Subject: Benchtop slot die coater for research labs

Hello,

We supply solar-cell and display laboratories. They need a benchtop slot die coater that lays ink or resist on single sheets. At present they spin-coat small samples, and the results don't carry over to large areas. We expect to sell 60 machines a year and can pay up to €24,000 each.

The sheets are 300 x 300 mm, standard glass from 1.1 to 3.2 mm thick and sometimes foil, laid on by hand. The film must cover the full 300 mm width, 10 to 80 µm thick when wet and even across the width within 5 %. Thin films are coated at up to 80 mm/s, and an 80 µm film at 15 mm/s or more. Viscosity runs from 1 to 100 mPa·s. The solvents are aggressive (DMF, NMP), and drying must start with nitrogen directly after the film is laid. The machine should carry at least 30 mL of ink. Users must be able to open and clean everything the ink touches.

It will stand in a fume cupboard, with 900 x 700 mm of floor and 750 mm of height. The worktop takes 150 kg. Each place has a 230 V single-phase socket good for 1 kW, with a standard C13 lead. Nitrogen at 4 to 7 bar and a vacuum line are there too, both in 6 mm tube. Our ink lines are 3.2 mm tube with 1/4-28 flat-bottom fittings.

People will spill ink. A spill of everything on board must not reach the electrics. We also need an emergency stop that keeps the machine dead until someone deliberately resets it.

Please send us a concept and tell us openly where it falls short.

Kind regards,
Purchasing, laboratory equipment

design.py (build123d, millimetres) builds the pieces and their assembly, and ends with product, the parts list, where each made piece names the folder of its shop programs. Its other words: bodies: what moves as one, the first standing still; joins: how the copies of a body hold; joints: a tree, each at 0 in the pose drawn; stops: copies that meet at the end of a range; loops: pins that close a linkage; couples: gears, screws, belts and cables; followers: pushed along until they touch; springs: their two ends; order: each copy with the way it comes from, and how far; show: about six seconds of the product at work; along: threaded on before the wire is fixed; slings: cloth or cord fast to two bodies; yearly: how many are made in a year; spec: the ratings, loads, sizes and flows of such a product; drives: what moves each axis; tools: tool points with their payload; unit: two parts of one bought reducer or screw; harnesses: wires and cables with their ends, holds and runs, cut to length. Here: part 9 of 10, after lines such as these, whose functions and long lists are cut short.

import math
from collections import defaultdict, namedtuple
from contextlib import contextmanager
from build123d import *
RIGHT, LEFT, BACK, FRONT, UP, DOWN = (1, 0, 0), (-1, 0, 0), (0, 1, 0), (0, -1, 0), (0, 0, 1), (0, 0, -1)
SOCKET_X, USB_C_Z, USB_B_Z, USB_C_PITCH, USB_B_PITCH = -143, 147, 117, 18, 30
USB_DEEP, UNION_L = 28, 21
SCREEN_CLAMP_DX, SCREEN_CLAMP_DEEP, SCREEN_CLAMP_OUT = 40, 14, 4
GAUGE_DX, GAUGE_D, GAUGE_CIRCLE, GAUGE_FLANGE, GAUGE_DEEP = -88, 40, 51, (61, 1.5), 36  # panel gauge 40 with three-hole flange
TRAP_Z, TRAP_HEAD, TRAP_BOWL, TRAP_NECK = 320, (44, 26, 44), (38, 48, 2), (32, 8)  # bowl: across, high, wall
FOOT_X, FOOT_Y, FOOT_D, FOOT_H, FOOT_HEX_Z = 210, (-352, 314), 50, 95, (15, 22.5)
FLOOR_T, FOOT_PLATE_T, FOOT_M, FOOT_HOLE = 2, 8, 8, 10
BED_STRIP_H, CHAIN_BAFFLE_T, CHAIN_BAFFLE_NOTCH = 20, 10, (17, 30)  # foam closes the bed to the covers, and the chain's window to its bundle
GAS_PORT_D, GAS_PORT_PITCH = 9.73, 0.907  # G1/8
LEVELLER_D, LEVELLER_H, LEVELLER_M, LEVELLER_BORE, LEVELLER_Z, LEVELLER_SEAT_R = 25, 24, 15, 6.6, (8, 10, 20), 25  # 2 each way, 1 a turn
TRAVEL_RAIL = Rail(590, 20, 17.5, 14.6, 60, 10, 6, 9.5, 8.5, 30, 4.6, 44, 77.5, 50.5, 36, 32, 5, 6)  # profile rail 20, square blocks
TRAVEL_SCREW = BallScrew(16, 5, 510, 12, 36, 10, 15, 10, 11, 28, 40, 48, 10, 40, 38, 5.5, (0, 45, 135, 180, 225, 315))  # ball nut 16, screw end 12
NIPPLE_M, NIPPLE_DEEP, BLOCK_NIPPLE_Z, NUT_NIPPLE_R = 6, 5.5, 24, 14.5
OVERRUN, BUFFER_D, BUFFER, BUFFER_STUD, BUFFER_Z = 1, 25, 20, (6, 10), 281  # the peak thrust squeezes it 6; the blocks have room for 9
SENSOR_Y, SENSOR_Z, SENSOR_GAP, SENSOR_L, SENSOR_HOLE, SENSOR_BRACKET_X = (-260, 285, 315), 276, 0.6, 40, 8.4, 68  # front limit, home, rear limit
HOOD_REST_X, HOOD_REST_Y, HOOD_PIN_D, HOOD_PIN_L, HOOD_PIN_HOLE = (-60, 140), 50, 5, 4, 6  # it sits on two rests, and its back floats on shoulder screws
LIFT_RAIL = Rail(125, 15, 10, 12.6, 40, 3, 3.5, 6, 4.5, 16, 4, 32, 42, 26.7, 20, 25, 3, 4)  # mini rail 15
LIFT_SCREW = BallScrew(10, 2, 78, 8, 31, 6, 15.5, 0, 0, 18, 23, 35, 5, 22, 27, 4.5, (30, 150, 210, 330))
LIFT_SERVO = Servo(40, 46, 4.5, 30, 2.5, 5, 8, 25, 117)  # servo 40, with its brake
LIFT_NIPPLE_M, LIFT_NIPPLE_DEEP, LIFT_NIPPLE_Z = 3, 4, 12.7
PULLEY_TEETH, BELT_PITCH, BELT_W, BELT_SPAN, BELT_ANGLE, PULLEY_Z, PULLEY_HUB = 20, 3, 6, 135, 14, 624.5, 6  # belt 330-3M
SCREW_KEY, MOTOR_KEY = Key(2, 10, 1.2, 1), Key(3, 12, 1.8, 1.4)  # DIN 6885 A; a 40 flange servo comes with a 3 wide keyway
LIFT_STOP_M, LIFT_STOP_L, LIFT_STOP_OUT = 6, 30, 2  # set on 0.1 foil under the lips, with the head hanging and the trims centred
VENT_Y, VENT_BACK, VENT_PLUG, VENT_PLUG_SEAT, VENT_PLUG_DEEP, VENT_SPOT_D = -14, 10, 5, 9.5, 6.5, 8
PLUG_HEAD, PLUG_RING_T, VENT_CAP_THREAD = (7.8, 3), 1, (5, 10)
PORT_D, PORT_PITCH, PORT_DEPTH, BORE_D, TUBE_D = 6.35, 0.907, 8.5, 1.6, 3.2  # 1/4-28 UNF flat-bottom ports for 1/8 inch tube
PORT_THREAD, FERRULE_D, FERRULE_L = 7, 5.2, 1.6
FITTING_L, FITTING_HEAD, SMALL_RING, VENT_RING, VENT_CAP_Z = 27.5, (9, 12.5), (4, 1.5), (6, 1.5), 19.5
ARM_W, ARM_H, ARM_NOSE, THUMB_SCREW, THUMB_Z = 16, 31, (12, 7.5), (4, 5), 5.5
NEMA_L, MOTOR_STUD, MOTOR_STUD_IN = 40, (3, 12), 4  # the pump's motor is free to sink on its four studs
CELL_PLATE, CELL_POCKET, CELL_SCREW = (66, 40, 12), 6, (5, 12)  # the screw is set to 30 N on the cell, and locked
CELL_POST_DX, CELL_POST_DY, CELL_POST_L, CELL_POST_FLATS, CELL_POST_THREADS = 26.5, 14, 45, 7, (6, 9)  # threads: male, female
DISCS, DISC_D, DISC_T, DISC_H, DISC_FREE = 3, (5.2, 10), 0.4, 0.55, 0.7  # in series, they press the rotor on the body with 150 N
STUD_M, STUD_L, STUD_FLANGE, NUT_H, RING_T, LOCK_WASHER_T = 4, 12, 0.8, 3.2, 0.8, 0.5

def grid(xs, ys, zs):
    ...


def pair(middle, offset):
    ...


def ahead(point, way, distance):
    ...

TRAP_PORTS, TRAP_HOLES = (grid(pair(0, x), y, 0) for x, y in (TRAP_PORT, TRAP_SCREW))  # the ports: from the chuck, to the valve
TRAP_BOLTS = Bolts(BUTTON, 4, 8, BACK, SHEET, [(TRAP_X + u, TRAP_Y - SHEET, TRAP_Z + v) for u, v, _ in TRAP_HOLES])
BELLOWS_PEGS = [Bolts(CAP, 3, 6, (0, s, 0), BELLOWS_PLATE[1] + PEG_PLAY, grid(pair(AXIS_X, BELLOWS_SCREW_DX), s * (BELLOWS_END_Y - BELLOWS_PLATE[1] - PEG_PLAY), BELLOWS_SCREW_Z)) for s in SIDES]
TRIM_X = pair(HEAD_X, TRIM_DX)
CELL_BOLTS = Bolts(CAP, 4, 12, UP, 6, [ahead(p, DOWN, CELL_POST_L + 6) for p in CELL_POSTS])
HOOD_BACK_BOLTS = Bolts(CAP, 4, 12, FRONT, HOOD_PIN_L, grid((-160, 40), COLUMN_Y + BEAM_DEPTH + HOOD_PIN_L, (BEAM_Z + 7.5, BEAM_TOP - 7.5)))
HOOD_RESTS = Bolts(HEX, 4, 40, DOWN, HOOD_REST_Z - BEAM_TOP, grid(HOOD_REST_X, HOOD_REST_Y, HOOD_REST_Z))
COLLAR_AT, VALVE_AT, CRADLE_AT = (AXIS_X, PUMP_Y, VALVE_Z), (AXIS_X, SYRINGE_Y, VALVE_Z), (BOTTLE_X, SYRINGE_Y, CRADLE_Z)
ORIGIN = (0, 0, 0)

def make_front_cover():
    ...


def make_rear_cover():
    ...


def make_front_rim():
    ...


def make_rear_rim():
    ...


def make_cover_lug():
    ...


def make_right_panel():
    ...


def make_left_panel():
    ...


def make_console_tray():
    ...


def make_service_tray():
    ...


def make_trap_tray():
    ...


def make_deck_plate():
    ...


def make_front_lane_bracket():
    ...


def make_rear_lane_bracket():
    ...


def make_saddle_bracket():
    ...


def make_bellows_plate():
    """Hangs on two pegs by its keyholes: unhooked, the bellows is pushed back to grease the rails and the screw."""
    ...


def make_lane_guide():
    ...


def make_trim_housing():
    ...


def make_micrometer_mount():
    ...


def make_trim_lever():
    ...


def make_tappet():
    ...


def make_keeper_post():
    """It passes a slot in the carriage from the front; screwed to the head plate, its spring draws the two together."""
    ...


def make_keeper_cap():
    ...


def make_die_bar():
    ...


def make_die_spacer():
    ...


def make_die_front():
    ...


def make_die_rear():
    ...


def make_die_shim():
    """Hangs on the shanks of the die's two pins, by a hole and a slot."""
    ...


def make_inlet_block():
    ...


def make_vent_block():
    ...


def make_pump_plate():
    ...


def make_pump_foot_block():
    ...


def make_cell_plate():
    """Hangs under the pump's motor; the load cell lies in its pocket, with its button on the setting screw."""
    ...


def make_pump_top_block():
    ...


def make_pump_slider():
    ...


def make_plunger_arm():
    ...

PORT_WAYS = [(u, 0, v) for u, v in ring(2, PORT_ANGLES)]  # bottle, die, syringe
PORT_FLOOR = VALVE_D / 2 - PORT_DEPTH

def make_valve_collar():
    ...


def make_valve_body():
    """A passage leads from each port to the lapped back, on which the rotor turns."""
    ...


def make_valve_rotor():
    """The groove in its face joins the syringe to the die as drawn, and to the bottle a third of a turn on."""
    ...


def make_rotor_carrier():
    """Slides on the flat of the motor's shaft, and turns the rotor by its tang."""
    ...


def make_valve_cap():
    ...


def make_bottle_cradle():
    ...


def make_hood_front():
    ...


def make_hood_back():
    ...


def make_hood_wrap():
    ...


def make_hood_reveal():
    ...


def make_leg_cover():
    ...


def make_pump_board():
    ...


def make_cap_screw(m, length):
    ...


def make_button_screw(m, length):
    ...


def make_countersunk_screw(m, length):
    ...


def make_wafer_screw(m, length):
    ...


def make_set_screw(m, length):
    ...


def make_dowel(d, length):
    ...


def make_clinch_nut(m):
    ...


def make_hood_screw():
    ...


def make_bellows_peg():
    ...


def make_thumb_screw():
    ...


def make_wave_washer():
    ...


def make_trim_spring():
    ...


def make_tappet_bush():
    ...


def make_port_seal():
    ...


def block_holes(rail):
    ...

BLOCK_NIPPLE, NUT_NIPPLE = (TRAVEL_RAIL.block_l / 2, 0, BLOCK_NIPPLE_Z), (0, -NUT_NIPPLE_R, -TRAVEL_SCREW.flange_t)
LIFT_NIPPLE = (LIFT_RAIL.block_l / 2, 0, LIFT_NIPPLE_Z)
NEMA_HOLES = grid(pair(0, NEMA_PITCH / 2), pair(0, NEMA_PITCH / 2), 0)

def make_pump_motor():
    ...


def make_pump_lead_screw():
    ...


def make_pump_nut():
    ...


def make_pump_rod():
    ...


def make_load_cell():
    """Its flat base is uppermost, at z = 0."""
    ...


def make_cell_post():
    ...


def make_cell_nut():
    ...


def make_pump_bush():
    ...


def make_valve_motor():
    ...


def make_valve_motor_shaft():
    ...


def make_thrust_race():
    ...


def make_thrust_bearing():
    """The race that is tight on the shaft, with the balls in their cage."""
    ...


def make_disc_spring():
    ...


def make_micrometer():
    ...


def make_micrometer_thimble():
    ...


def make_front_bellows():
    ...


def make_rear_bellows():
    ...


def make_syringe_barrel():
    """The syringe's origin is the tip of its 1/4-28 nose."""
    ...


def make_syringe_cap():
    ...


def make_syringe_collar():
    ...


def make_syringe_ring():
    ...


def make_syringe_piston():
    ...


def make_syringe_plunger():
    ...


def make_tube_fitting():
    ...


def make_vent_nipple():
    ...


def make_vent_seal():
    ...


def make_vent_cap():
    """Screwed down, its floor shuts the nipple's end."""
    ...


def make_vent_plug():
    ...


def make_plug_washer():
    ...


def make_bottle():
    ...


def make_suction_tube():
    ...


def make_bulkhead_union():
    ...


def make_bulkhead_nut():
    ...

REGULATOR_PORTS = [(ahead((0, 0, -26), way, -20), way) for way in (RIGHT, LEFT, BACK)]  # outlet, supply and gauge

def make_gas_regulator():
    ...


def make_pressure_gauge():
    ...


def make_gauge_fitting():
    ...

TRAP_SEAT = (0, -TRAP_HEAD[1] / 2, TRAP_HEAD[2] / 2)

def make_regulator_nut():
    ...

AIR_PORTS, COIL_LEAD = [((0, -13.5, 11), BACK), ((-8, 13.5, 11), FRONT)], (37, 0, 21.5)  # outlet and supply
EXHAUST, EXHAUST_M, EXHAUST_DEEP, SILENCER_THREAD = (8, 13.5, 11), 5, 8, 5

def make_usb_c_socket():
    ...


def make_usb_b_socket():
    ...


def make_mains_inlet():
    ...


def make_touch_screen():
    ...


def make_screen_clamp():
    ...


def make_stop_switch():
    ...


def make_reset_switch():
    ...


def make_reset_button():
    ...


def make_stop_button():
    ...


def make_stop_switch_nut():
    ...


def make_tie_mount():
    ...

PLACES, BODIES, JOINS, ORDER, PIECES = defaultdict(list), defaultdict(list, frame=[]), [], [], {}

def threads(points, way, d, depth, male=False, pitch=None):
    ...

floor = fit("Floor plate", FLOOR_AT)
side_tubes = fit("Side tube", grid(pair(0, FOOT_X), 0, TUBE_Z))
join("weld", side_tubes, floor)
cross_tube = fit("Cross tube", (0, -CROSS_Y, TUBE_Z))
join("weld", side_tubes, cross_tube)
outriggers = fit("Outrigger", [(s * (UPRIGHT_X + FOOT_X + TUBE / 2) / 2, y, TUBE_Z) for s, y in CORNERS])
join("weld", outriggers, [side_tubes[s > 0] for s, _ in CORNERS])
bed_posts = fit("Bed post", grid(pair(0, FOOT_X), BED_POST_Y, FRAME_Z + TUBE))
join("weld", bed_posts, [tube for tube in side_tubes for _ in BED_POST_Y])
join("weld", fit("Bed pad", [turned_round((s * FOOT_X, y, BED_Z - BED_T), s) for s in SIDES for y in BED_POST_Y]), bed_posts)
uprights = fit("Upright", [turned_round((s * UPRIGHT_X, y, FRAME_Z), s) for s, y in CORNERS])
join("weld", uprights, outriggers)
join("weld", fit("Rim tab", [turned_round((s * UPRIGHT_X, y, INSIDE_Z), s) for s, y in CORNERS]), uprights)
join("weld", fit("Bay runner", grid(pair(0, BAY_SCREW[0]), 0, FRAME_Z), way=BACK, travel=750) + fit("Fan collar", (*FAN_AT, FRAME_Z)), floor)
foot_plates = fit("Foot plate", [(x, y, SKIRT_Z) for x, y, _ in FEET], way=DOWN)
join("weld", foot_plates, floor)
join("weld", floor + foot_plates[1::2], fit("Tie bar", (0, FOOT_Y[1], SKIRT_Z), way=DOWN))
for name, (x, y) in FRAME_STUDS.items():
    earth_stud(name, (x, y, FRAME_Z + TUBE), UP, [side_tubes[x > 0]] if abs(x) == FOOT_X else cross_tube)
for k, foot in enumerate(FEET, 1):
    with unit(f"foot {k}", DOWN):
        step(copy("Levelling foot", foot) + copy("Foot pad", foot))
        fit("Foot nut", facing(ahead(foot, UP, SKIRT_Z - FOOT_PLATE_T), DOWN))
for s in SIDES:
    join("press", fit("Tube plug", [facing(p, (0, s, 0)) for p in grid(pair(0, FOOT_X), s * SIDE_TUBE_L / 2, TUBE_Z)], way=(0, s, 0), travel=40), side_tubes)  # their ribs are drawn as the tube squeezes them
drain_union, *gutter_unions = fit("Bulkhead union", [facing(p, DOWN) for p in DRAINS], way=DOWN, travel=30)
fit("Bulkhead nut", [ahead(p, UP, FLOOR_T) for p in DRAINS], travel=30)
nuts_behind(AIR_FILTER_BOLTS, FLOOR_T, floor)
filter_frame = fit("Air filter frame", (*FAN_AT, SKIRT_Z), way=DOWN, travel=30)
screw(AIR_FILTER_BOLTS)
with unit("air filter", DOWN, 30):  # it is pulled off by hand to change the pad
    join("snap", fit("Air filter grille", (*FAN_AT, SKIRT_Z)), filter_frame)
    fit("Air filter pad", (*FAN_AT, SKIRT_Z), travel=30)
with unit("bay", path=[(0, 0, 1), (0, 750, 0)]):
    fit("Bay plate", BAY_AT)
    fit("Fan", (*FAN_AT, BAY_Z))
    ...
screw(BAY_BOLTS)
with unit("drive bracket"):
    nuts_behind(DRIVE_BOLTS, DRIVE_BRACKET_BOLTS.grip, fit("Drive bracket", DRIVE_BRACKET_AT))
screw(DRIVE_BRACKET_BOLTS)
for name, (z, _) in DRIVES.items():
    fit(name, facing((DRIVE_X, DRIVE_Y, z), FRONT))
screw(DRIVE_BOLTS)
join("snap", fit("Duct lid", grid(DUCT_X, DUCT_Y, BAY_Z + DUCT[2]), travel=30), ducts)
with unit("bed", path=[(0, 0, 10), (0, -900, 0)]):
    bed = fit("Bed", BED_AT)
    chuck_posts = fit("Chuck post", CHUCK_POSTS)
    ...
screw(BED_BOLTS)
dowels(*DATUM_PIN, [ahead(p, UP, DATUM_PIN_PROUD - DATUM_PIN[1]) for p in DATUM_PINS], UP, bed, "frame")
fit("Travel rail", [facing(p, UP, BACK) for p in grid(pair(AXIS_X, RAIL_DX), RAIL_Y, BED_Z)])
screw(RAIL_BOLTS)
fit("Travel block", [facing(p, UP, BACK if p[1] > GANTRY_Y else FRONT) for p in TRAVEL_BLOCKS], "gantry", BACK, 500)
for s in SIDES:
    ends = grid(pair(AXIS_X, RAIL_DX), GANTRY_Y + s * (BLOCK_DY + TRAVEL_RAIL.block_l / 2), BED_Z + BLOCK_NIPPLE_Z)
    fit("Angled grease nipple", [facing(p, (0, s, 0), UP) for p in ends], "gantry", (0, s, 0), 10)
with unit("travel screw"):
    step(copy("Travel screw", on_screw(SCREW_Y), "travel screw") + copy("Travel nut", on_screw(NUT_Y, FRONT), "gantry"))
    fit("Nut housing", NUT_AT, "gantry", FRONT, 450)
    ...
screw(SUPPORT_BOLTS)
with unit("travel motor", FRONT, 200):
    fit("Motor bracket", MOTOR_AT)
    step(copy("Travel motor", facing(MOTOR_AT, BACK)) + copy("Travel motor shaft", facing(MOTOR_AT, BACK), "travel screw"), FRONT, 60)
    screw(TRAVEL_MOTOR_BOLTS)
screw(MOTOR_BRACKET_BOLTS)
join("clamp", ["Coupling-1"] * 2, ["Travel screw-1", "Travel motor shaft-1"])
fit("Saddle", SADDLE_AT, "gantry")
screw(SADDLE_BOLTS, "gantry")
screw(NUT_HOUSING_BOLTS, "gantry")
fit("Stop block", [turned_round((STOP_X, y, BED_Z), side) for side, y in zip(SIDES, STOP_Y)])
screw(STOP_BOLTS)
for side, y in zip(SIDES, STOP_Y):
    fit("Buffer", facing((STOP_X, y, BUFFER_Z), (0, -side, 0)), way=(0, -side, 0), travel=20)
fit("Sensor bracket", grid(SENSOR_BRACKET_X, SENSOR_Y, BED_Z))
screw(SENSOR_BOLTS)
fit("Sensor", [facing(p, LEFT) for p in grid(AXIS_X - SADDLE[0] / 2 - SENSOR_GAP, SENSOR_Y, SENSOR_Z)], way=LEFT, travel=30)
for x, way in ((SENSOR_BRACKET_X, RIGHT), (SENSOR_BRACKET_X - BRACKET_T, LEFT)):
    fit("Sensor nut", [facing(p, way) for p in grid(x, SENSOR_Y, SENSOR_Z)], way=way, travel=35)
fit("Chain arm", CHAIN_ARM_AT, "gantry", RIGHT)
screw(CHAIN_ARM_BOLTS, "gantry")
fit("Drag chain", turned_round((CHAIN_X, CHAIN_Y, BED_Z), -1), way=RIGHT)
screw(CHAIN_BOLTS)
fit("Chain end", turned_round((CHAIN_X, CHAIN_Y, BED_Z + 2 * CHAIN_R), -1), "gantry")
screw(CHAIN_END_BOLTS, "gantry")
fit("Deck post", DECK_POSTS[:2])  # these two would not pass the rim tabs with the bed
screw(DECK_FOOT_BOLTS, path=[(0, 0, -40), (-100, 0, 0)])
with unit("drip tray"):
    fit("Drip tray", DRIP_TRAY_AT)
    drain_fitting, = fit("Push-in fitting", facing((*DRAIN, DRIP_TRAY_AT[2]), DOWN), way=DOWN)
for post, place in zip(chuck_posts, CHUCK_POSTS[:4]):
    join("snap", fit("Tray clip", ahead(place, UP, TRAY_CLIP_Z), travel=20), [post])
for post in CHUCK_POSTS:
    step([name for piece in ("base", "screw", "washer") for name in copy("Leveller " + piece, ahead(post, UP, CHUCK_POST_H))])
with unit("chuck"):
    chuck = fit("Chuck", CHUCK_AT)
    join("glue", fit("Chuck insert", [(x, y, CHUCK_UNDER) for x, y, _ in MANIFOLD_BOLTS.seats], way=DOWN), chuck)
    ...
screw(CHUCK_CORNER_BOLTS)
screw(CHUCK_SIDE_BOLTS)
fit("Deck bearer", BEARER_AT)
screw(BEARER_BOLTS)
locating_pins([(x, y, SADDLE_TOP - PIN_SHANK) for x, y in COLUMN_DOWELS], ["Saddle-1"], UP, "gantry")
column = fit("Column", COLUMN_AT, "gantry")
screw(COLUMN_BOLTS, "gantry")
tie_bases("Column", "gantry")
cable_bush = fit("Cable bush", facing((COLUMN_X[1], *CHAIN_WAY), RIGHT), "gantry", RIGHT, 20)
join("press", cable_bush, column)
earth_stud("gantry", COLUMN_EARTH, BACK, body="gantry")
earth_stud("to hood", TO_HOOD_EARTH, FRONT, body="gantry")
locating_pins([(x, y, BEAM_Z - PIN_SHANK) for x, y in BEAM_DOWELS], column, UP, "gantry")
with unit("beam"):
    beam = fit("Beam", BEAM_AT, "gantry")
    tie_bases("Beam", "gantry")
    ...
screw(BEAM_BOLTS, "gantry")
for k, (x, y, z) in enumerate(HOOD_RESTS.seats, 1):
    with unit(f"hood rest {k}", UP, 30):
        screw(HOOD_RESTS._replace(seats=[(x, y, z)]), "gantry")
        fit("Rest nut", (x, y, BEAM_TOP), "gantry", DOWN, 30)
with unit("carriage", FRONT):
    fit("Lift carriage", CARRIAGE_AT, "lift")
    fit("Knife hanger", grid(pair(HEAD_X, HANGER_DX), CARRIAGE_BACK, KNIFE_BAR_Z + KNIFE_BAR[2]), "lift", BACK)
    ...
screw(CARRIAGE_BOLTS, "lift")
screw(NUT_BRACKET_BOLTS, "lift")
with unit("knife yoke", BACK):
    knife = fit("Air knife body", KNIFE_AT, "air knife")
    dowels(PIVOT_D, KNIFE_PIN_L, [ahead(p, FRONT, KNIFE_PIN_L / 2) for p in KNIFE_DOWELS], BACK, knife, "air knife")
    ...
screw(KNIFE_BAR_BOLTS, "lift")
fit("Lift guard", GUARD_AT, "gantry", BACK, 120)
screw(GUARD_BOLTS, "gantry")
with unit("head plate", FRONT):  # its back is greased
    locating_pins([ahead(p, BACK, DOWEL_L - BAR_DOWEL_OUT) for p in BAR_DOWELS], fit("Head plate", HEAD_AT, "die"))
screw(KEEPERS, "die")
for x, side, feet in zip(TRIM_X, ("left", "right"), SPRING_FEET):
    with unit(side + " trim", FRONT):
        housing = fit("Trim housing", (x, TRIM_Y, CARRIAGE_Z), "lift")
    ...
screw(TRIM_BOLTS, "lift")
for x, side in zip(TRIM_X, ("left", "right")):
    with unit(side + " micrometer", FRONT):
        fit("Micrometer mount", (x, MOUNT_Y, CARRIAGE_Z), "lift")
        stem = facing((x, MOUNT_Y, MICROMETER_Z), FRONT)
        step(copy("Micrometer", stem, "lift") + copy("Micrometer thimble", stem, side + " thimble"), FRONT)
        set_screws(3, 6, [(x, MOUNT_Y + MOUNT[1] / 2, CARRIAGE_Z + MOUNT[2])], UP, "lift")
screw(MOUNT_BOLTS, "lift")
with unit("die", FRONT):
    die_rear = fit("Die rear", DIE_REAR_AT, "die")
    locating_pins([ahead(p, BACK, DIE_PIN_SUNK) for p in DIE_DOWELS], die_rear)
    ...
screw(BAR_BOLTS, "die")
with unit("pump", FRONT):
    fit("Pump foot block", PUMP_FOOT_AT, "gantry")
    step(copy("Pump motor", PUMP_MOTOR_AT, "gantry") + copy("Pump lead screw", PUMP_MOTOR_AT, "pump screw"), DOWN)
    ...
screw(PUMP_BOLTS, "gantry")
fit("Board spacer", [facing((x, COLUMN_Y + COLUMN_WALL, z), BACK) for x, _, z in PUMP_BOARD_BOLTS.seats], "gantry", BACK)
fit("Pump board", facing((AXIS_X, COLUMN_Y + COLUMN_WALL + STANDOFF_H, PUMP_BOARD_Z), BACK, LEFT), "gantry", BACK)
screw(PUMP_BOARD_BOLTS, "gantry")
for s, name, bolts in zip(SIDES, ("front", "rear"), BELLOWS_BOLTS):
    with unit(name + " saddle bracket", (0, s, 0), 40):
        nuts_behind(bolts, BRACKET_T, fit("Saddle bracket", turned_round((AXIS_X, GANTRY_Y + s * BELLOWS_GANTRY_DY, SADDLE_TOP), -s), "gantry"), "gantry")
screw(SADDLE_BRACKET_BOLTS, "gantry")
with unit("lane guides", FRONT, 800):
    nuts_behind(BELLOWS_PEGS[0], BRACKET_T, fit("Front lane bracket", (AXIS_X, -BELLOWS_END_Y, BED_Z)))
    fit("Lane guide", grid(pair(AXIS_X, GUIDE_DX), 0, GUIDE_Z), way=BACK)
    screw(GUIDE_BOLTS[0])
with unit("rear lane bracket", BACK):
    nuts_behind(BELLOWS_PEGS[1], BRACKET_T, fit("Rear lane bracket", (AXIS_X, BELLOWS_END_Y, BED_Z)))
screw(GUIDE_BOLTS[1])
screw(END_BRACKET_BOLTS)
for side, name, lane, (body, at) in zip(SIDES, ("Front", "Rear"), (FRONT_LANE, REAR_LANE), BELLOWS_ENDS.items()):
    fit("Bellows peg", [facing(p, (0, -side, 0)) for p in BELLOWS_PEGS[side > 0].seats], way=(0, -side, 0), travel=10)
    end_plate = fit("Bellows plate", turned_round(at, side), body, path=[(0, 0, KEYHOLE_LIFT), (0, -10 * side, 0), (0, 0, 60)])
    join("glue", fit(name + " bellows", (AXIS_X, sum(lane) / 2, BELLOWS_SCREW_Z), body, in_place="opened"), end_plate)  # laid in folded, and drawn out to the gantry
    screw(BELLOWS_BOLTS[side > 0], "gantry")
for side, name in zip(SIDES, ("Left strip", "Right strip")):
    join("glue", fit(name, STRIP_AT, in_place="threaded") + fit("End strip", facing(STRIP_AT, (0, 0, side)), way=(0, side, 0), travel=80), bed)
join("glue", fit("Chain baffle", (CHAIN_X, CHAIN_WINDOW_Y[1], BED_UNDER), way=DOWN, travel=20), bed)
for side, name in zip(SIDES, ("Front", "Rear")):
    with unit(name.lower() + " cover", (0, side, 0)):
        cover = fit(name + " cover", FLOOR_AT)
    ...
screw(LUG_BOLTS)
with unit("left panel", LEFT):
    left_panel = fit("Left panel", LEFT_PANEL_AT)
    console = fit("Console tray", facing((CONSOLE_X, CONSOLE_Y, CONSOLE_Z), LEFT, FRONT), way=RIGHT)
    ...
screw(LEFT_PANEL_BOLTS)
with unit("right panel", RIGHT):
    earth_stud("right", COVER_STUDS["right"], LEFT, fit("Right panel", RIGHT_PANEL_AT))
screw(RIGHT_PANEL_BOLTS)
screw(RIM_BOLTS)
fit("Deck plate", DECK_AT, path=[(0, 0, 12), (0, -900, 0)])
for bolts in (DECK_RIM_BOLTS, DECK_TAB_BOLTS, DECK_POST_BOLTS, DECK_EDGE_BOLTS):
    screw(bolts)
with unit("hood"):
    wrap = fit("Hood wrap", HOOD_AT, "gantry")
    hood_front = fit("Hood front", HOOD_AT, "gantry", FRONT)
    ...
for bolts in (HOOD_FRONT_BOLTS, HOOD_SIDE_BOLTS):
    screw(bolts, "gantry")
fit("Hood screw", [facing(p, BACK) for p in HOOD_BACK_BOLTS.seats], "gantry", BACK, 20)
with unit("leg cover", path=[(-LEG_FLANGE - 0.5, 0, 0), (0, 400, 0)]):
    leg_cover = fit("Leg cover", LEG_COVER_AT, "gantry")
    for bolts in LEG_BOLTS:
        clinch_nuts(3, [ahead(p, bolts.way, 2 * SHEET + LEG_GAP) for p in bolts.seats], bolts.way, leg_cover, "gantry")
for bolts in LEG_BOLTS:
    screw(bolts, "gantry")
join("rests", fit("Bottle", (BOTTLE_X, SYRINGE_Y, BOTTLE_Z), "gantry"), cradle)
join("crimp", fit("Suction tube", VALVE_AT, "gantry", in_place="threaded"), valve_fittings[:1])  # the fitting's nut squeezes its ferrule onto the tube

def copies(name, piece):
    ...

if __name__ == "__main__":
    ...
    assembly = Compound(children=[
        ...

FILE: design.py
        *copies("Wave washer", make_wave_washer()),  # Wave washer
        *copies("Keeper post", make_keeper_post()),  # Keeper post
        *copies("Keeper cap", make_keeper_cap()),  # Keeper cap
        *copies("Button screw M5x8", make_button_screw(5, 8)),  # Button screw M5x8
        *copies("Trim housing", make_trim_housing()),  # Trim housing
        *copies("Tappet bush", make_tappet_bush()),  # Tappet bush
        *copies("Trim lever", make_trim_lever()),  # Trim lever
        *copies("Dowel 4x30", make_dowel(4, 30)),  # Dowel 4x30
        *copies("Tappet", make_tappet()),  # Tappet
        *copies("Dowel 5x16", make_dowel(5, 16)),  # Dowel 5x16
        *copies("Micrometer mount", make_micrometer_mount()),  # Micrometer mount
        *copies("Micrometer", make_micrometer()),  # Micrometer
        *copies("Micrometer thimble", make_micrometer_thimble()),  # Micrometer thimble
        *copies("Set screw M3x6", make_set_screw(3, 6)),  # Set screw M3x6
        *copies("Cap screw M3x10", make_cap_screw(3, 10)),  # Cap screw M3x10
        *copies("Trim spring", make_trim_spring()),  # Trim spring
        *copies("Die rear", make_die_rear()),  # Die rear
        *copies("Die shim", make_die_shim()),  # Die shim
        *copies("Die front", make_die_front()),  # Die front
        *copies("Cap screw M6x30", make_cap_screw(6, 30)),  # Cap screw M6x30
        *copies("Port seal", make_port_seal()),  # Port seal
        *copies("Inlet block", make_inlet_block()),  # Inlet block
        *copies("Tube fitting", make_tube_fitting()),  # Tube fitting
        *copies("Vent block", make_vent_block()),  # Vent block
        *copies("Plug washer", make_plug_washer()),  # Plug washer
        *copies("Vent plug", make_vent_plug()),  # Vent plug
        *copies("Vent seal", make_vent_seal()),  # Vent seal
        *copies("Vent nipple", make_vent_nipple()),  # Vent nipple
        *copies("Vent cap", make_vent_cap()),  # Vent cap
        *copies("Die bar", make_die_bar()),  # Die bar
        *copies("Die spacer", make_die_spacer()),  # Die spacer
        *copies("Cap screw M6x25", make_cap_screw(6, 25)),  # Cap screw M6x25
        *copies("Pump foot block", make_pump_foot_block()),  # Pump foot block
        *copies("Pump motor", make_pump_motor()),  # Pump motor
        *copies("Pump lead screw", make_pump_lead_screw()),  # Pump lead screw
        *copies("Pump rod", make_pump_rod()),  # Pump rod
        *copies("Set screw M3x12", make_set_screw(*MOTOR_STUD)),  # Set screw M3x12
        *copies("Cell post", make_cell_post()),  # Cell post
        *copies("Cell plate", make_cell_plate()),  # Cell plate
        *copies("Set screw M5x12", make_set_screw(*CELL_SCREW)),  # Set screw M5x12
        *copies("Cell nut", make_cell_nut()),  # Cell nut
        *copies("Load cell", make_load_cell()),  # Load cell
        *copies("Pump slider", make_pump_slider()),  # Pump slider
        *copies("Pump bush", make_pump_bush()),  # Pump bush
        *copies("Pump nut", make_pump_nut()),  # Pump nut
        *copies("Pump top block", make_pump_top_block()),  # Pump top block
        *copies("Pump plate", make_pump_plate()),  # Pump plate
        *copies("Cap screw M3x8", make_cap_screw(3, 8)),  # Cap screw M3x8
        *copies("Plunger arm", make_plunger_arm()),  # Plunger arm
        *copies("Countersunk screw M3x12", make_countersunk_screw(3, 12)),  # Countersunk screw M3x12
        *copies("Valve body", make_valve_body()),  # Valve body
        *copies("Syringe barrel", make_syringe_barrel()),  # Syringe barrel
        *copies("Syringe cap", make_syringe_cap()),  # Syringe cap
        *copies("Syringe collar", make_syringe_collar()),  # Syringe collar
        *copies("Syringe ring", make_syringe_ring()),  # Syringe ring
        *copies("Syringe piston", make_syringe_piston()),  # Syringe piston
        *copies("Syringe plunger", make_syringe_plunger()),  # Syringe plunger
        *copies("Valve collar", make_valve_collar()),  # Valve collar
        *copies("Cap screw M2.5x25", make_cap_screw(2.5, 25)),  # Cap screw M2.5x25
        *copies("Valve cap", make_valve_cap()),  # Valve cap
        *copies("Valve motor", make_valve_motor()),  # Valve motor
        *copies("Valve motor shaft", make_valve_motor_shaft()),  # Valve motor shaft
        *copies("Thrust race", make_thrust_race()),  # Thrust race
        *copies("Thrust bearing", make_thrust_bearing()),  # Thrust bearing
        *copies("Disc spring", make_disc_spring()),  # Disc spring
        *copies("Rotor carrier", make_rotor_carrier()),  # Rotor carrier
        *copies("Valve rotor", make_valve_rotor()),  # Valve rotor
        *copies("Cap screw M3x6", make_cap_screw(3, 6)),  # Cap screw M3x6
        *copies("Thumb screw", make_thumb_screw()),  # Thumb screw
        *copies("Cap screw M5x25", make_cap_screw(5, 25)),  # Cap screw M5x25
        *copies("Pump board", make_pump_board()),  # Pump board
        *copies("Saddle bracket", make_saddle_bracket()),  # Saddle bracket
        *copies("Front lane bracket", make_front_lane_bracket()),  # Front lane bracket
        *copies("Lane guide", make_lane_guide()),  # Lane guide
        *copies("Button screw M3x8", make_button_screw(3, 8)),  # Button screw M3x8
        *copies("Rear lane bracket", make_rear_lane_bracket()),  # Rear lane bracket
        *copies("Bellows peg", make_bellows_peg()),  # Bellows peg
        *copies("Bellows plate", make_bellows_plate()),  # Bellows plate
        *copies("Front bellows", make_front_bellows()),  # Front bellows
        *copies("Rear bellows", make_rear_bellows()),  # Rear bellows
        *copies("Front cover", make_front_cover()),  # Front cover
        *copies("Front rim", make_front_rim()),  # Front rim
        *copies("Cover lug", make_cover_lug()),  # Cover lug
        *copies("USB-C socket", make_usb_c_socket()),  # USB-C socket
        *copies("USB-B socket", make_usb_b_socket()),  # USB-B socket
        *copies("Clinch nut M4", make_clinch_nut(4)),  # Clinch nut M4
        *copies("Rear cover", make_rear_cover()),  # Rear cover
        *copies("Rear rim", make_rear_rim()),  # Rear rim
        *copies("Service tray", make_service_tray()),  # Service tray
        *copies("Trap tray", make_trap_tray()),  # Trap tray
        *copies("Clinch nut M3", make_clinch_nut(3)),  # Clinch nut M3
        *copies("Mains inlet", make_mains_inlet()),  # Mains inlet
        *copies("Bulkhead union", make_bulkhead_union()),  # Bulkhead union

        *copies("Bulkhead nut", make_bulkhead_nut()),  # Bulkhead nut
        *copies("Gas regulator", make_gas_regulator()),  # Gas regulator
        *copies("Regulator nut", make_regulator_nut()),  # Regulator nut
        *copies("Pressure gauge", make_pressure_gauge()),  # Pressure gauge
        *copies("Gauge fitting", make_gauge_fitting()),  # Gauge fitting
        *copies("Left panel", make_left_panel()),  # Left panel
        *copies("Console tray", make_console_tray()),  # Console tray
        *copies("Touch screen", make_touch_screen()),  # Touch screen
        *copies("Screen clamp", make_screen_clamp()),  # Screen clamp
        *copies("Stop switch", make_stop_switch()),  # Stop switch
        *copies("Stop button", make_stop_button()),  # Stop button
        *copies("Reset switch", make_reset_switch()),  # Reset switch
        *copies("Reset button", make_reset_button()),  # Reset button
        *copies("Stop switch nut", make_stop_switch_nut()),  # Stop switch nut
        *copies("Right panel", make_right_panel()),  # Right panel
        *copies("Wafer screw M4x6", make_wafer_screw(4, 6)),  # Wafer screw M4x6
        *copies("Deck plate", make_deck_plate()),  # Deck plate
        *copies("Hood wrap", make_hood_wrap()),  # Hood wrap
        *copies("Hood front", make_hood_front()),  # Hood front
        *copies("Hood reveal", make_hood_reveal()),  # Hood reveal
        *copies("Hood back", make_hood_back()),  # Hood back
        *copies("Hood screw", make_hood_screw()),  # Hood screw
        *copies("Tie mount", make_tie_mount()),  # Tie mount
        *copies("Bottle cradle", make_bottle_cradle()),  # Bottle cradle
        *copies("Leg cover", make_leg_cover()),  # Leg cover
        *copies("Bottle", make_bottle()),  # Bottle
        *copies("Suction tube", make_suction_tube()),  # Suction tube
    ])


# ================================================================ the product
def made(material, finish, *names, **more):
    for name in names:
        PIECES[name] = {"folder": name.lower().replace(" ", "_"), "material": material, "finish": finish, **more}


def bought(name, sold_as, material, finish, grams=None, **more):
    PIECES[name] = {"bought": sold_as, "material": material, "finish": finish, **({"grams": grams} if grams else {}), **more}


WHITE, BLACK, PEEK = "#e2e3e6 paint", "#33353b paint", "#d6c9b0 plastic"
made("mild steel S235", "grey paint", "Floor plate", "Side tube", "Cross tube", "Outrigger", "Bed post", "Bed pad", "Upright", "Rim tab", "Bay runner", "Fan collar", "Foot plate", "Tie bar")
made("steel DC01", WHITE, "Front cover", "Rear cover", "Front rim", "Rear rim", "Left panel", "Right panel", "Console tray", "Service tray", "Trap tray")
made("steel DC01", WHITE, "Hood wrap", "Hood front", "Hood back", "Hood reveal", "Leg cover", "Lift guard")
made("mild steel S235", WHITE, "Cover lug")
made("steel DC01", "#a6a7b1 paint", "Deck plate")
made("steel DC01", BLACK, "Front lane bracket", "Rear lane bracket", "Saddle bracket", "Sensor bracket")
made("galvanised steel DX51D", "zinc steel", "Drive bracket", "Cable bracket")
made("aluminium 5052-H32", "aluminium", "Bay plate")
made("aluminium tooling plate", "aluminium", "Bed")
made("granite", "#9c9ea6 granite", "Chuck")
made("stainless steel 303", "stainless", "Chuck post", "Chuck insert", "Deck post", "Bearer post", "Plunger arm", "Micrometer mount", "Keeper post", "Keeper cap", "Rotor carrier")
made("aluminium 6061-T6", "aluminium", "Vacuum manifold", "Deck bearer", "Lane guide", "Saddle", "Nut housing", "Motor bracket", "Stop block", "Chain arm")
made("aluminium 6061-T6", "aluminium", "Column", "Beam", "Lift motor plate", "Lift nut bracket", "Balance seat", "Lift carriage", "Trim housing")
made("aluminium 6061-T6", "aluminium", "Knife hanger", "Knife bar", "Knife cheek", "Air knife body", "Air knife cap", "Pump foot block", "Pump top block", "Pump slider", "Cell plate")
made("aluminium 6061-T6", "#33353b anodised", "Pump plate", "Valve collar", "Bottle cradle")
made("aluminium 5052-H32", "#2456a8 anodised", "Valve cap")
made("stainless steel 304", "stainless", "Head plate", "Die bar", "Die spacer")
made("stainless steel 316L", "stainless", "Die front", "Die rear", "Inlet block", "Vent block")
made("stainless steel 304", "stainless", "Die shim", "Air knife shim", "Bellows plate")
made("tool steel O1", "ground steel", "Trim lever", "Tappet")
made("stainless steel 304", "stainless", "Trim spring")
made("spring steel", "steel", "Balance spring")
made("PEEK", PEEK, "Valve body")
made("PCTFE", "white plastic", "Valve rotor")
made("PA12", "dark grey plastic", "Belt cover")
made("PP ESD", "black plastic", "Drip tray")
made("foam", "black foam", "Chain baffle")
made("FR4", "green plastic", "Interface board", "Pump board")

FOOT = "levelling foot M8 x 70, chromed steel base 50 with rubber pad, 200 kg"
bought("Levelling foot", FOOT, "steel", "chrome", 130, threads=threads([(0, 0, FOOT_H)], DOWN, 8, 70, True))
bought("Foot pad", FOOT, "rubber", "black rubber")
PIECES["Foot nut"] = {"bought": f"ISO4035 M{FOOT_M}"}  # locks the levelled foot
LEVELLER = "levelling element with spherical washer, M15 x 1, 25 across, 22 to 26 high"
bought("Leveller base", LEVELLER, "stainless steel 303", "stainless", threads=threads([ORIGIN], UP, LEVELLER_M, LEVELLER_Z[0], pitch=1))
bought("Leveller screw", LEVELLER, "stainless steel 303", "stainless", threads=threads([(0, 0, LEVELLER_Z[1])], DOWN, LEVELLER_M, LEVELLER_Z[0], True, 1))
bought("Leveller washer", LEVELLER, "stainless steel 303", "stainless")
for axis, rail, name, grams in (("Travel", TRAVEL_RAIL, "profile rail 20, 590 long, with two carriages, 17.8 kN", (1280, 300)), ("Lift", LIFT_RAIL, "profile rail miniature 15, 125 long, with two carriages, 4.6 kN", (130, 59))):
    bought(axis + " rail", name, "bearing steel", "ground steel", grams[0])
    bought(axis + " block", name, "bearing steel", "ground steel", grams[1], threads=threads(block_holes(rail), DOWN, rail.thread, rail.deep))
for axis, s, name, grams in (("Travel", TRAVEL_SCREW, "ground ball screw and nut 16 x 5, C5, thread 510 long, 13.5 kN", (800, 190)), ("Lift", LIFT_SCREW, "ground ball screw and preloaded nut 10 x 2, C5, thread 78 long, 2.4 kN", (60, 49))):
    bought(axis + " screw", name, "bearing steel", "ground steel", grams[0], threads=threads([(0, 0, -s.journal_l)], UP, s.journal, s.journal, True, 1))
    bought(axis + " nut", name, "bearing steel", "ground steel", grams[1])
    bought(axis + " lock nut", f"bearing lock nut M{s.journal} x 1", "steel C45", "blackened steel", threads=threads([ORIGIN], UP, s.journal, 8 if axis == "Travel" else 5.5, pitch=1))
for name, sold_as, grams in (("Fixed", "ball screw support bearing unit BK12, angular contact pair", (361, 39)), ("Free", "ball screw support bearing unit BF12", (258, 20)), ("Lift", "ball screw support bearing unit FK8, angular contact pair", (110, 25))):
    bought(name + " support", sold_as, "steel C45", "blackened steel", grams[0])
    bought(name + " bearing", sold_as, "bearing steel", "ground steel", grams[1])
for axis, name, grams in (("Travel", "AC servo motor 60 flange, 230 V 400 W, 1.27 N m, 3000 rpm", (1131, 125)), ("Lift", "AC servo motor 40 flange with 24 V brake, multi-turn absolute encoder and keyway, 230 V 100 W, 0.32 N m, 3000 rpm", (640, 44))):
    bought(axis + " motor", name, "aluminium and steel", "black paint", grams[0])
    bought(axis + " motor shaft", name, "steel C45", "steel", grams[1])
PIECES["Travel block"]["threads"] += threads([BLOCK_NIPPLE], LEFT, NIPPLE_M, NIPPLE_DEEP + 2)
PIECES["Travel nut"]["threads"] = threads([NUT_NIPPLE], UP, NIPPLE_M, NIPPLE_DEEP + 2)
for name, form in (("Grease nipple", "A, straight"), ("Angled grease nipple", "B, 45 degrees")):
    bought(name, "grease nipple M6, DIN 71412 " + form, "zinc steel", "zinc steel", threads=threads([ORIGIN], DOWN, NIPPLE_M, NIPPLE_DEEP, True))
PIECES["Lift block"]["threads"] += threads([LIFT_NIPPLE], LEFT, LIFT_NIPPLE_M, LIFT_NIPPLE_DEEP + 2)
bought("Small grease nipple", "grease nipple M3 for miniature guides", "brass", "nickel", threads=threads([ORIGIN], DOWN, LIFT_NIPPLE_M, LIFT_NIPPLE_DEEP, True))
bought("Tappet bush", "wrapped composite bush 12 x 14 x 20, PTFE lined", "steel", "bronze")
bought("Tube plug", "tube end plug for tube 40 x 40 x 1-2.5", "LDPE", "black plastic")
bought("Coupling", "bellows coupling with clamp hubs, 4.5 N m, 32 x 40, bores 10 and 14", "aluminium", "aluminium", 58)
for name, bore in (("Screw pulley", LIFT_SCREW.end), ("Motor pulley", LIFT_SERVO.shaft)):
    bought(name, f"timing pulley 3M, 20 teeth, for 6 mm belt, bore {bore} with keyway", "aluminium", "aluminium", threads=threads([(0, -bore / 2, PULLEY_HUB / 2)], FRONT, 3, 8 - bore / 2))
for name, key in (("Screw key", SCREW_KEY), ("Motor key", MOTOR_KEY)):
    bought(name, f"parallel key DIN 6885 A {key.side} x {key.side} x {key.long}", "steel C45", "steel")
bought("Lift belt", "timing belt 330-3M, 6 wide", "rubber CR", "black rubber")
PUMP_DRIVE, VALVE_DRIVE = "lead screw stepper motor NEMA 17, 24 V 1.7 A, 0.42 N m, Tr8 x 2 x 150", "double-shaft stepper motor NEMA 17 with through-bore index encoder, 24 V 1.7 A, 0.42 N m"
bought("Pump motor", PUMP_DRIVE, "aluminium and steel", "black paint", 274, threads=threads(NEMA_HOLES, DOWN, 3, 4.5))
bought("Pump lead screw", PUMP_DRIVE, "stainless steel 304", "steel", 60, threads=threads([(0, 0, 3)], UP, 8, 147, True, 2))
bought("Pump nut", PUMP_DRIVE, "brass", "brass", 12, threads=threads([(0, 0, -3.5)], UP, 8, 15, pitch=2))
bought("Valve motor", VALVE_DRIVE, "aluminium and steel", "black paint", 274, threads=threads(NEMA_HOLES, DOWN, 3, 4.5))
bought("Valve motor shaft", VALVE_DRIVE, "steel C45", "steel", 10)
bought("Pump rod", "hardened linear shaft 8 h6 x 138", "hardened shaft steel", "ground steel")
bought("Load cell", "miniature compression load cell 20 x 10, 500 N, 350 ohm, 1.5 mV/V, with lead", "stainless steel 17-4PH", "stainless", 20)
bought("Cell post", "hexagon spacer M4 x 45, male and female, 7 across flats", "stainless steel 303", "stainless",
       threads=threads([ORIGIN], DOWN, CELL_BOLTS.m, CELL_POST_THREADS[0], True) + threads([(0, 0, CELL_POST_L)], DOWN, CELL_BOLTS.m, CELL_POST_THREADS[1]))
PIECES["Cell nut"] = {"bought": f"ISO4035 M{CELL_SCREW[0]}"}
bought("Pump bush", "linear ball bush LM8UU, 8 x 15 x 24", "bearing steel", "ground steel", 14)
MICROMETER = "micrometer head, 6.5 travel, 0.5 a turn, stem 8"
bought("Micrometer", MICROMETER, "steel", "stainless", threads=threads([(0, 0, 14)], UP, 5, 20, pitch=0.5))
bought("Micrometer thimble", MICROMETER, "steel", "stainless", threads=threads([(0, 0, 10)], UP, 5, 28, True, 0.5))
bought("Hood screw", "socket shoulder screw 5 x 4, M4", "stainless steel 304", "stainless", threads=threads([(0, 0, -HOOD_PIN_L)], DOWN, HOOD_BACK_BOLTS.m, HOOD_BACK_BOLTS.length - HOOD_PIN_L, True))
bought("Keeper washer", "hardened shim ring DIN 988, 8 x 14 x 1", "spring steel", "ground steel")
for name in ("Round", "Diamond"):
    bought(name + " pin", f"hardened locating pin 20 long, shank 6 m6, relieved {name.lower()} head 6 g6 with lead-in", "stainless steel 440C", "ground steel")
PIECES["Stop screw"] = {"bought": f"ISO4026 M{LIFT_STOP_M}x{LIFT_STOP_L}", "finish": "blackened steel"}
PIECES["Stop nut"] = {"bought": f"ISO4035 M{LIFT_STOP_M}"}
PIECES["Rest nut"] = {"bought": f"ISO4032 M{HOOD_RESTS.m}"}
bought("Bellows peg", "low-head shoulder screw 4 x 2.2, M3", "stainless steel 304", "stainless", threads=threads([(0, 0, -BELLOWS_PEGS[0].grip)], DOWN, 3, BELLOWS_PEGS[0].length - BELLOWS_PEGS[0].grip, True))
bought("Thumb screw", "knurled thumb screw M4 x 5, head 10", "stainless steel 304", "stainless", threads=threads([ORIGIN], DOWN, *THUMB_SCREW, True))
bought("Wave washer", "crest-to-crest wave spring washer for bore 14 and shaft 10, 5 high when free, 40 N at 2.2", "spring steel", "steel")
bought("Stop pin", "hardened dowel pin 10 m6 x 40, steel, ISO 8734", "hardened steel, 60 HRC", "ground steel")
bought("Circlip", "shaft circlip DIN 471 10 x 1, groove 9.6 x 1.1", "spring steel", "blackened spring steel")
bought("Tray clip", "stainless shaft circlip DIN 471 28 x 1.5, groove 26.6 x 1.6", "stainless spring steel 1.4122", "stainless")
PIECES["Sensor nut"] = {"bought": "ISO4035 M8x1"}
bought("Sensor", "inductive sensor M8 x 1 x 40, all-metal, 2 mm, PNP 24 V", "stainless steel 304", "stainless", 12, threads=threads([ORIGIN], UP, 8, SENSOR_L, True, 1))
bought("Buffer", "polyurethane stop buffer 25 x 20, 95 Shore A, with stud M6", "polyurethane rubber", "black rubber", 20, threads=threads([ORIGIN], DOWN, *BUFFER_STUD, True))
bought("Front bellows", "flat pleated way cover 164 wide, 17 folds, 55 to 520 long, front", "rubber coated fabric", "#26272c rubber", 170, flexible=True)
bought("Rear bellows", "flat pleated way cover 164 wide, 17 folds, 55 to 520 long, rear", "rubber coated fabric", "#26272c rubber", 170, flexible=True)
CHAIN = "drag chain 15 x 30 inside, R 38, 15 links, with end brackets and tie combs"
bought("Drag chain", CHAIN, "PA6-GF30", "black plastic", 150)
bought("Chain end", CHAIN, "PA6-GF30", "black plastic")
SYRINGE = "glass pump syringe 10 mL, 60 stroke, 1/4-28 nose, PTFE plunger, FFKM ring"
bought("Syringe barrel", SYRINGE, "glass", "clear")
bought("Syringe cap", SYRINGE, "stainless steel 316", "stainless", threads=threads([(0, 0, -FERRULE_L)], DOWN, PORT_D, 9, True, PORT_PITCH))
bought("Syringe collar", SYRINGE, "PTFE", "white plastic")
bought("Syringe ring", SYRINGE, "rubber FFKM", "black rubber")
bought("Syringe piston", SYRINGE, "PTFE", "white plastic")
bought("Syringe plunger", SYRINGE, "stainless steel 316", "stainless")
for name in ("Thrust race", "Thrust bearing"):
    bought(name, "thrust ball bearing F5-12M, 5 x 12 x 4, 0.9 kN", "bearing steel", "ground steel")
bought("Disc spring", f"disc spring DIN 2093 B 10, {DISC_FREE} high when free", "spring steel", "blackened steel")
bought("Tube fitting", "flangeless fitting 1/4-28 with ferrule for 3.2 tube", "PEEK", PEEK, threads=threads([(0, 0, FERRULE_L)], UP, PORT_D, 10, True, PORT_PITCH))
bought("Vent nipple", "bleed adapter 1/4-28 to M5", "stainless steel 316", "stainless", threads=threads([(0, 0, FERRULE_L)], UP, PORT_D, PORT_THREAD, True, PORT_PITCH))
PIECES["Vent nipple"]["threads"] += threads([(0, 0, VENT_CAP_Z - 1)], UP, VENT_CAP_THREAD[0], VENT_CAP_THREAD[1] + 1, True)
bought("Vent cap", "screw-on bleed cap M5", "PP", "white plastic", threads=threads([ORIGIN], UP, *VENT_CAP_THREAD))
bought("Vent plug", "screw plug M5 with hexagon socket", "stainless steel 316", "stainless", threads=threads([ORIGIN], DOWN, VENT_PLUG, VENT_PLUG + PLUG_RING_T, True))
bought("Plug washer", "PTFE sealing washer 5.1 x 7.8 x 1", "PTFE", "white plastic")
bought("Bottle", "glass vial 40 mL, 27 x 110", "glass", "clear")
bought("Suction tube", "PTFE tube 3.2 x 1.6, 300 long", "PTFE", "#e4e6f5 plastic", flexible=True)
bought("Plenum seal", "ORING 98x3", "rubber FFKM", "black rubber")
bought("Port seal", "ORING 4x1.5", "rubber FFKM", "black rubber")
bought("Vent seal", "ORING 6x1.5", "rubber FFKM", "black rubber")
bought("Push-in fitting", "push-in fitting G1/8 for 6 tube, straight, with sealing ring", "brass", "nickel", threads=threads([ORIGIN], DOWN, GAS_PORT_D, 6, True, GAS_PORT_PITCH))
bought("Push-in elbow", "push-in swivel elbow G1/8 for 6 tube, with sealing ring", "brass", "nickel", threads=threads([ORIGIN], DOWN, GAS_PORT_D, 6, True, GAS_PORT_PITCH))
bought("Bulkhead union", "push-in bulkhead union for 6 tube, M14 x 1", "brass", "nickel", threads=threads([ORIGIN], DOWN, 14, UNION_L, True, 1))
bought("Bulkhead nut", "bulkhead nut M14 x 1", "brass", "nickel", threads=threads([ORIGIN], UP, 14, 4, pitch=1))
bought("Gas regulator", "panel pressure regulator G1/8, 0.5 to 7 bar", "aluminium", "black plastic", 160, threads=threads([ORIGIN], UP, 30, 7.5, True, 1.5) + [t for p, way in REGULATOR_PORTS for t in threads([p], way, GAS_PORT_D, 8.5, pitch=GAS_PORT_PITCH)])
bought("Regulator nut", "regulator panel ring M30 x 1.5", "PA6", "black plastic", threads=threads([ORIGIN], UP, 30, 6, pitch=1.5))
bought("Pressure gauge", "panel pressure gauge 40 with three-hole flange, 0 to 10 bar, back entry G1/8", "steel", "chrome", 85, threads=threads([(0, 0, -GAUGE_DEEP)], UP, GAS_PORT_D, 8, True, GAS_PORT_PITCH))
bought("Gauge fitting", "push-in fitting G1/8 female for 6 tube, with sealing ring", "brass", "nickel", threads=threads([ORIGIN], DOWN, GAS_PORT_D, 7, pitch=GAS_PORT_PITCH))
TRAP = "panel vacuum filter with liquid trap, 40 mL screw-off bowl, push-in 6, 10 um"
bought("Vacuum filter", TRAP, "PP", "white plastic", threads=threads(TRAP_HOLES, UP, TRAP_BOLTS.m, TRAP_BOLTS.length) + threads([TRAP_SEAT], BACK, *TRAP_NECK, pitch=2))
bought("Trap bowl", TRAP, "glass", "clear", threads=threads([ORIGIN], UP, *TRAP_NECK, True, 2))
bought("Gas filter", "in-line hollow-fibre gas filter with foot, push-in 6, 0.01 um, 10 bar", "PBT", "white plastic")
bought("Silencer", "sintered exhaust silencer M5", "brass", "brass", threads=threads([ORIGIN], DOWN, EXHAUST_M, SILENCER_THREAD, True))
for name, duty in (("Gas valve", "0 to 8 bar"), ("Vacuum valve", "for vacuum")):
    bought(name, f"direct-acting solenoid valve 3/2, G1/8, {duty}, 24 V 4 W", "aluminium", "aluminium", 140, threads=[t for p, way in AIR_PORTS for t in threads([p], way, GAS_PORT_D, 8.5, pitch=GAS_PORT_PITCH)])
    PIECES[name]["threads"] += threads([EXHAUST], FRONT, EXHAUST_M, EXHAUST_DEEP)
for name, pitch in (("USB-C", USB_C_PITCH), ("USB-B", USB_B_PITCH)):
    bought(name + " socket", f"panel socket {name} with lead and M3 inserts", "PVC", "dark grey plastic", threads=threads(grid(pair(0, pitch / 2), 0, 0), DOWN, 3, 6))
bought("Mains inlet", "IEC C14 inlet 250 V with switch and fuse T 6.3 A", "PA6", "black plastic", 30)
SCREEN = "colour touch panel 4.3 inch with four panel clamps, cut-out 119 x 93, 24 V 4 W"
bought("Touch screen", SCREEN, "PC-ABS V0", "dark grey plastic", 300)
bought("Screen clamp", SCREEN, "steel", "zinc steel", threads=threads([(0, SCREEN_CLAMP_OUT, -4)], UP, 4, 8))
STOP = "emergency stop 22 mm, low 40 mm head, twist release, 2 NC, 24 V"
bought("Stop switch", STOP, "PA6", "yellow plastic", 30, threads=threads([ORIGIN], DOWN, 22, 13, True, 1.5))
bought("Stop button", STOP, "PA6", "red plastic", 14)
RESET = "push button 22 mm, spring return, 1 NO, 24 V"
bought("Reset switch", RESET, "PA6", "black plastic", 25, threads=threads([ORIGIN], DOWN, 22, 13, True, 1.5))
bought("Reset button", RESET, "PA6", "blue plastic", 4)
bought("Stop switch nut", "fixing ring M22 x 1.5", "PA6", "grey plastic", threads=threads([ORIGIN], UP, 22, 6, pitch=1.5))
bought("DIN rail", "DIN rail 35 x 7.5, 380 long", "steel", "zinc steel")
bought("PLC", "PLC CPU with two bus ports and RS-485, 14 in, 10 out, 130 wide, 24 V 12 W", "PC-ABS V0", "dark grey plastic", 520)
bought("Safety relay", "safety relay, two channels, three contacts, monitored reset, 24 V 2 W", "PA6", "yellow plastic", 180)
bought("Contactor", "contactor 9 A 230 V with mirror contact, coil 24 V 3 W", "PA6", "grey plastic", 130)
bought("Breaker", "circuit breaker 2-pole C6 230 V", "PA6", "white plastic", 135)
bought("Drive terminals", "six rail terminals 2.5 mm2, 24 A, bridged three and three", "PA6", "grey plastic", 48)
bought("Mains terminals", "four rail terminals 2.5 mm2, 24 A, bridged two and two", "PA6", "grey plastic", 32)
bought("End stop", "snap-on end stop for DIN rail 35, 6 wide", "PA6", "grey plastic", 5)
bought("Wire duct", "slotted wiring duct 25 x 45, 400 long", "PVC", "grey plastic")
bought("Duct lid", "lid for wiring duct 25, 400 long", "PVC", "grey plastic")
bought("Tie base", "screw-down cable tie mount 18 x 10, M4", "PA6", "white plastic")
bought("Cable bush", "ribbed split cable bush for a 20 hole, cables to 14", "rubber NBR", "black rubber")
bought("Weld stud", "weld stud M4 x 12, ISO 13918 PT, steel 4.8, copper plated", "mild steel S235", "copper plated steel", threads=threads([(0, 0, STUD_FLANGE)], UP, STUD_M, STUD_L - STUD_FLANGE, True))
PIECES["Earth nut"] = {"bought": "ISO4032 M4"}
bought("Toothed washer", "toothed lock washer M4, DIN 6798 A", "zinc steel", "zinc steel")
bought("Travel drive", "servo drive with two-channel STO, 230 V 400 W, 2.8 A", "aluminium and plastic", "dark grey plastic", 1000)
bought("Lift drive", "servo drive with two-channel STO, 230 V 100 W, 0.9 A", "aluminium and plastic", "dark grey plastic", 800)
bought("Power supply", "enclosed power supply 230 V to 24 V 150 W", "aluminium", "aluminium", 480, threads=threads(grid(pair(0, 39), 0, 0), UP, 3, 4))
MAINS_FILTER = "mains filter 250 V 6 A"
bought("Mains filter", MAINS_FILTER, "steel", "zinc steel", 180)
bought("Filter terminals", MAINS_FILTER, "PA6", "black plastic")
bought("Earth bar", "earth bar, 6 ways", "brass", "brass")
bought("Fan", "fan 80 x 25, 24 V 2.4 W", "PBT", "black plastic", 74)
FILTER_HOLDER = "fan filter holder 80 with snap-on grille"
bought("Air filter frame", FILTER_HOLDER, "ABS V0", "black plastic")
bought("Air filter grille", FILTER_HOLDER, "ABS V0", "black plastic")
bought("Air filter pad", "fine dust filter pad 84 x 84 x 6, class M5", "polyester felt", "white felt", 3)
bought("Bed grommet", "collar grommet for a 20 hole, bore 12", "rubber EPDM", "black rubber")
for name, size, grams in (("End", "40, 620", 50), ("Left", "15, 684", 20), ("Right", "10, 684", 14)):
    bought(name + " strip", f"self-adhesive soft EPDM foam strip {BED_STRIP_H} x {size} long", "foam", "black foam", grams)
bought("Board spacer", "spacer 3.2 x 6 x 8", "PA6", "white plastic")
bought("Tie mount", "cable tie mount with M3 insert", "PA6", "white plastic", threads=threads([ORIGIN], UP, 3, 5))


def joint(name, kind, on, moves, at, axis, limits=None, **more):
    return {"name": name, "type": kind, "on": on, "moves": moves, "at": at, "axis": axis, **({"range": limits} if limits else {}), **more}


TRIMS = list(zip((1, 2), ("left", "right"), TRIM_X))
VALVE_MOUTHS = [ahead(VALVE_AT, way, PORT_FLOOR - 0.5) for way in PORT_WAYS]

product = {
    "name": "Sheet slot die coater 300 x 300",
    "yearly": 60,
    "pieces": PIECES,

    "bodies": BODIES,
    "joins": JOINS,
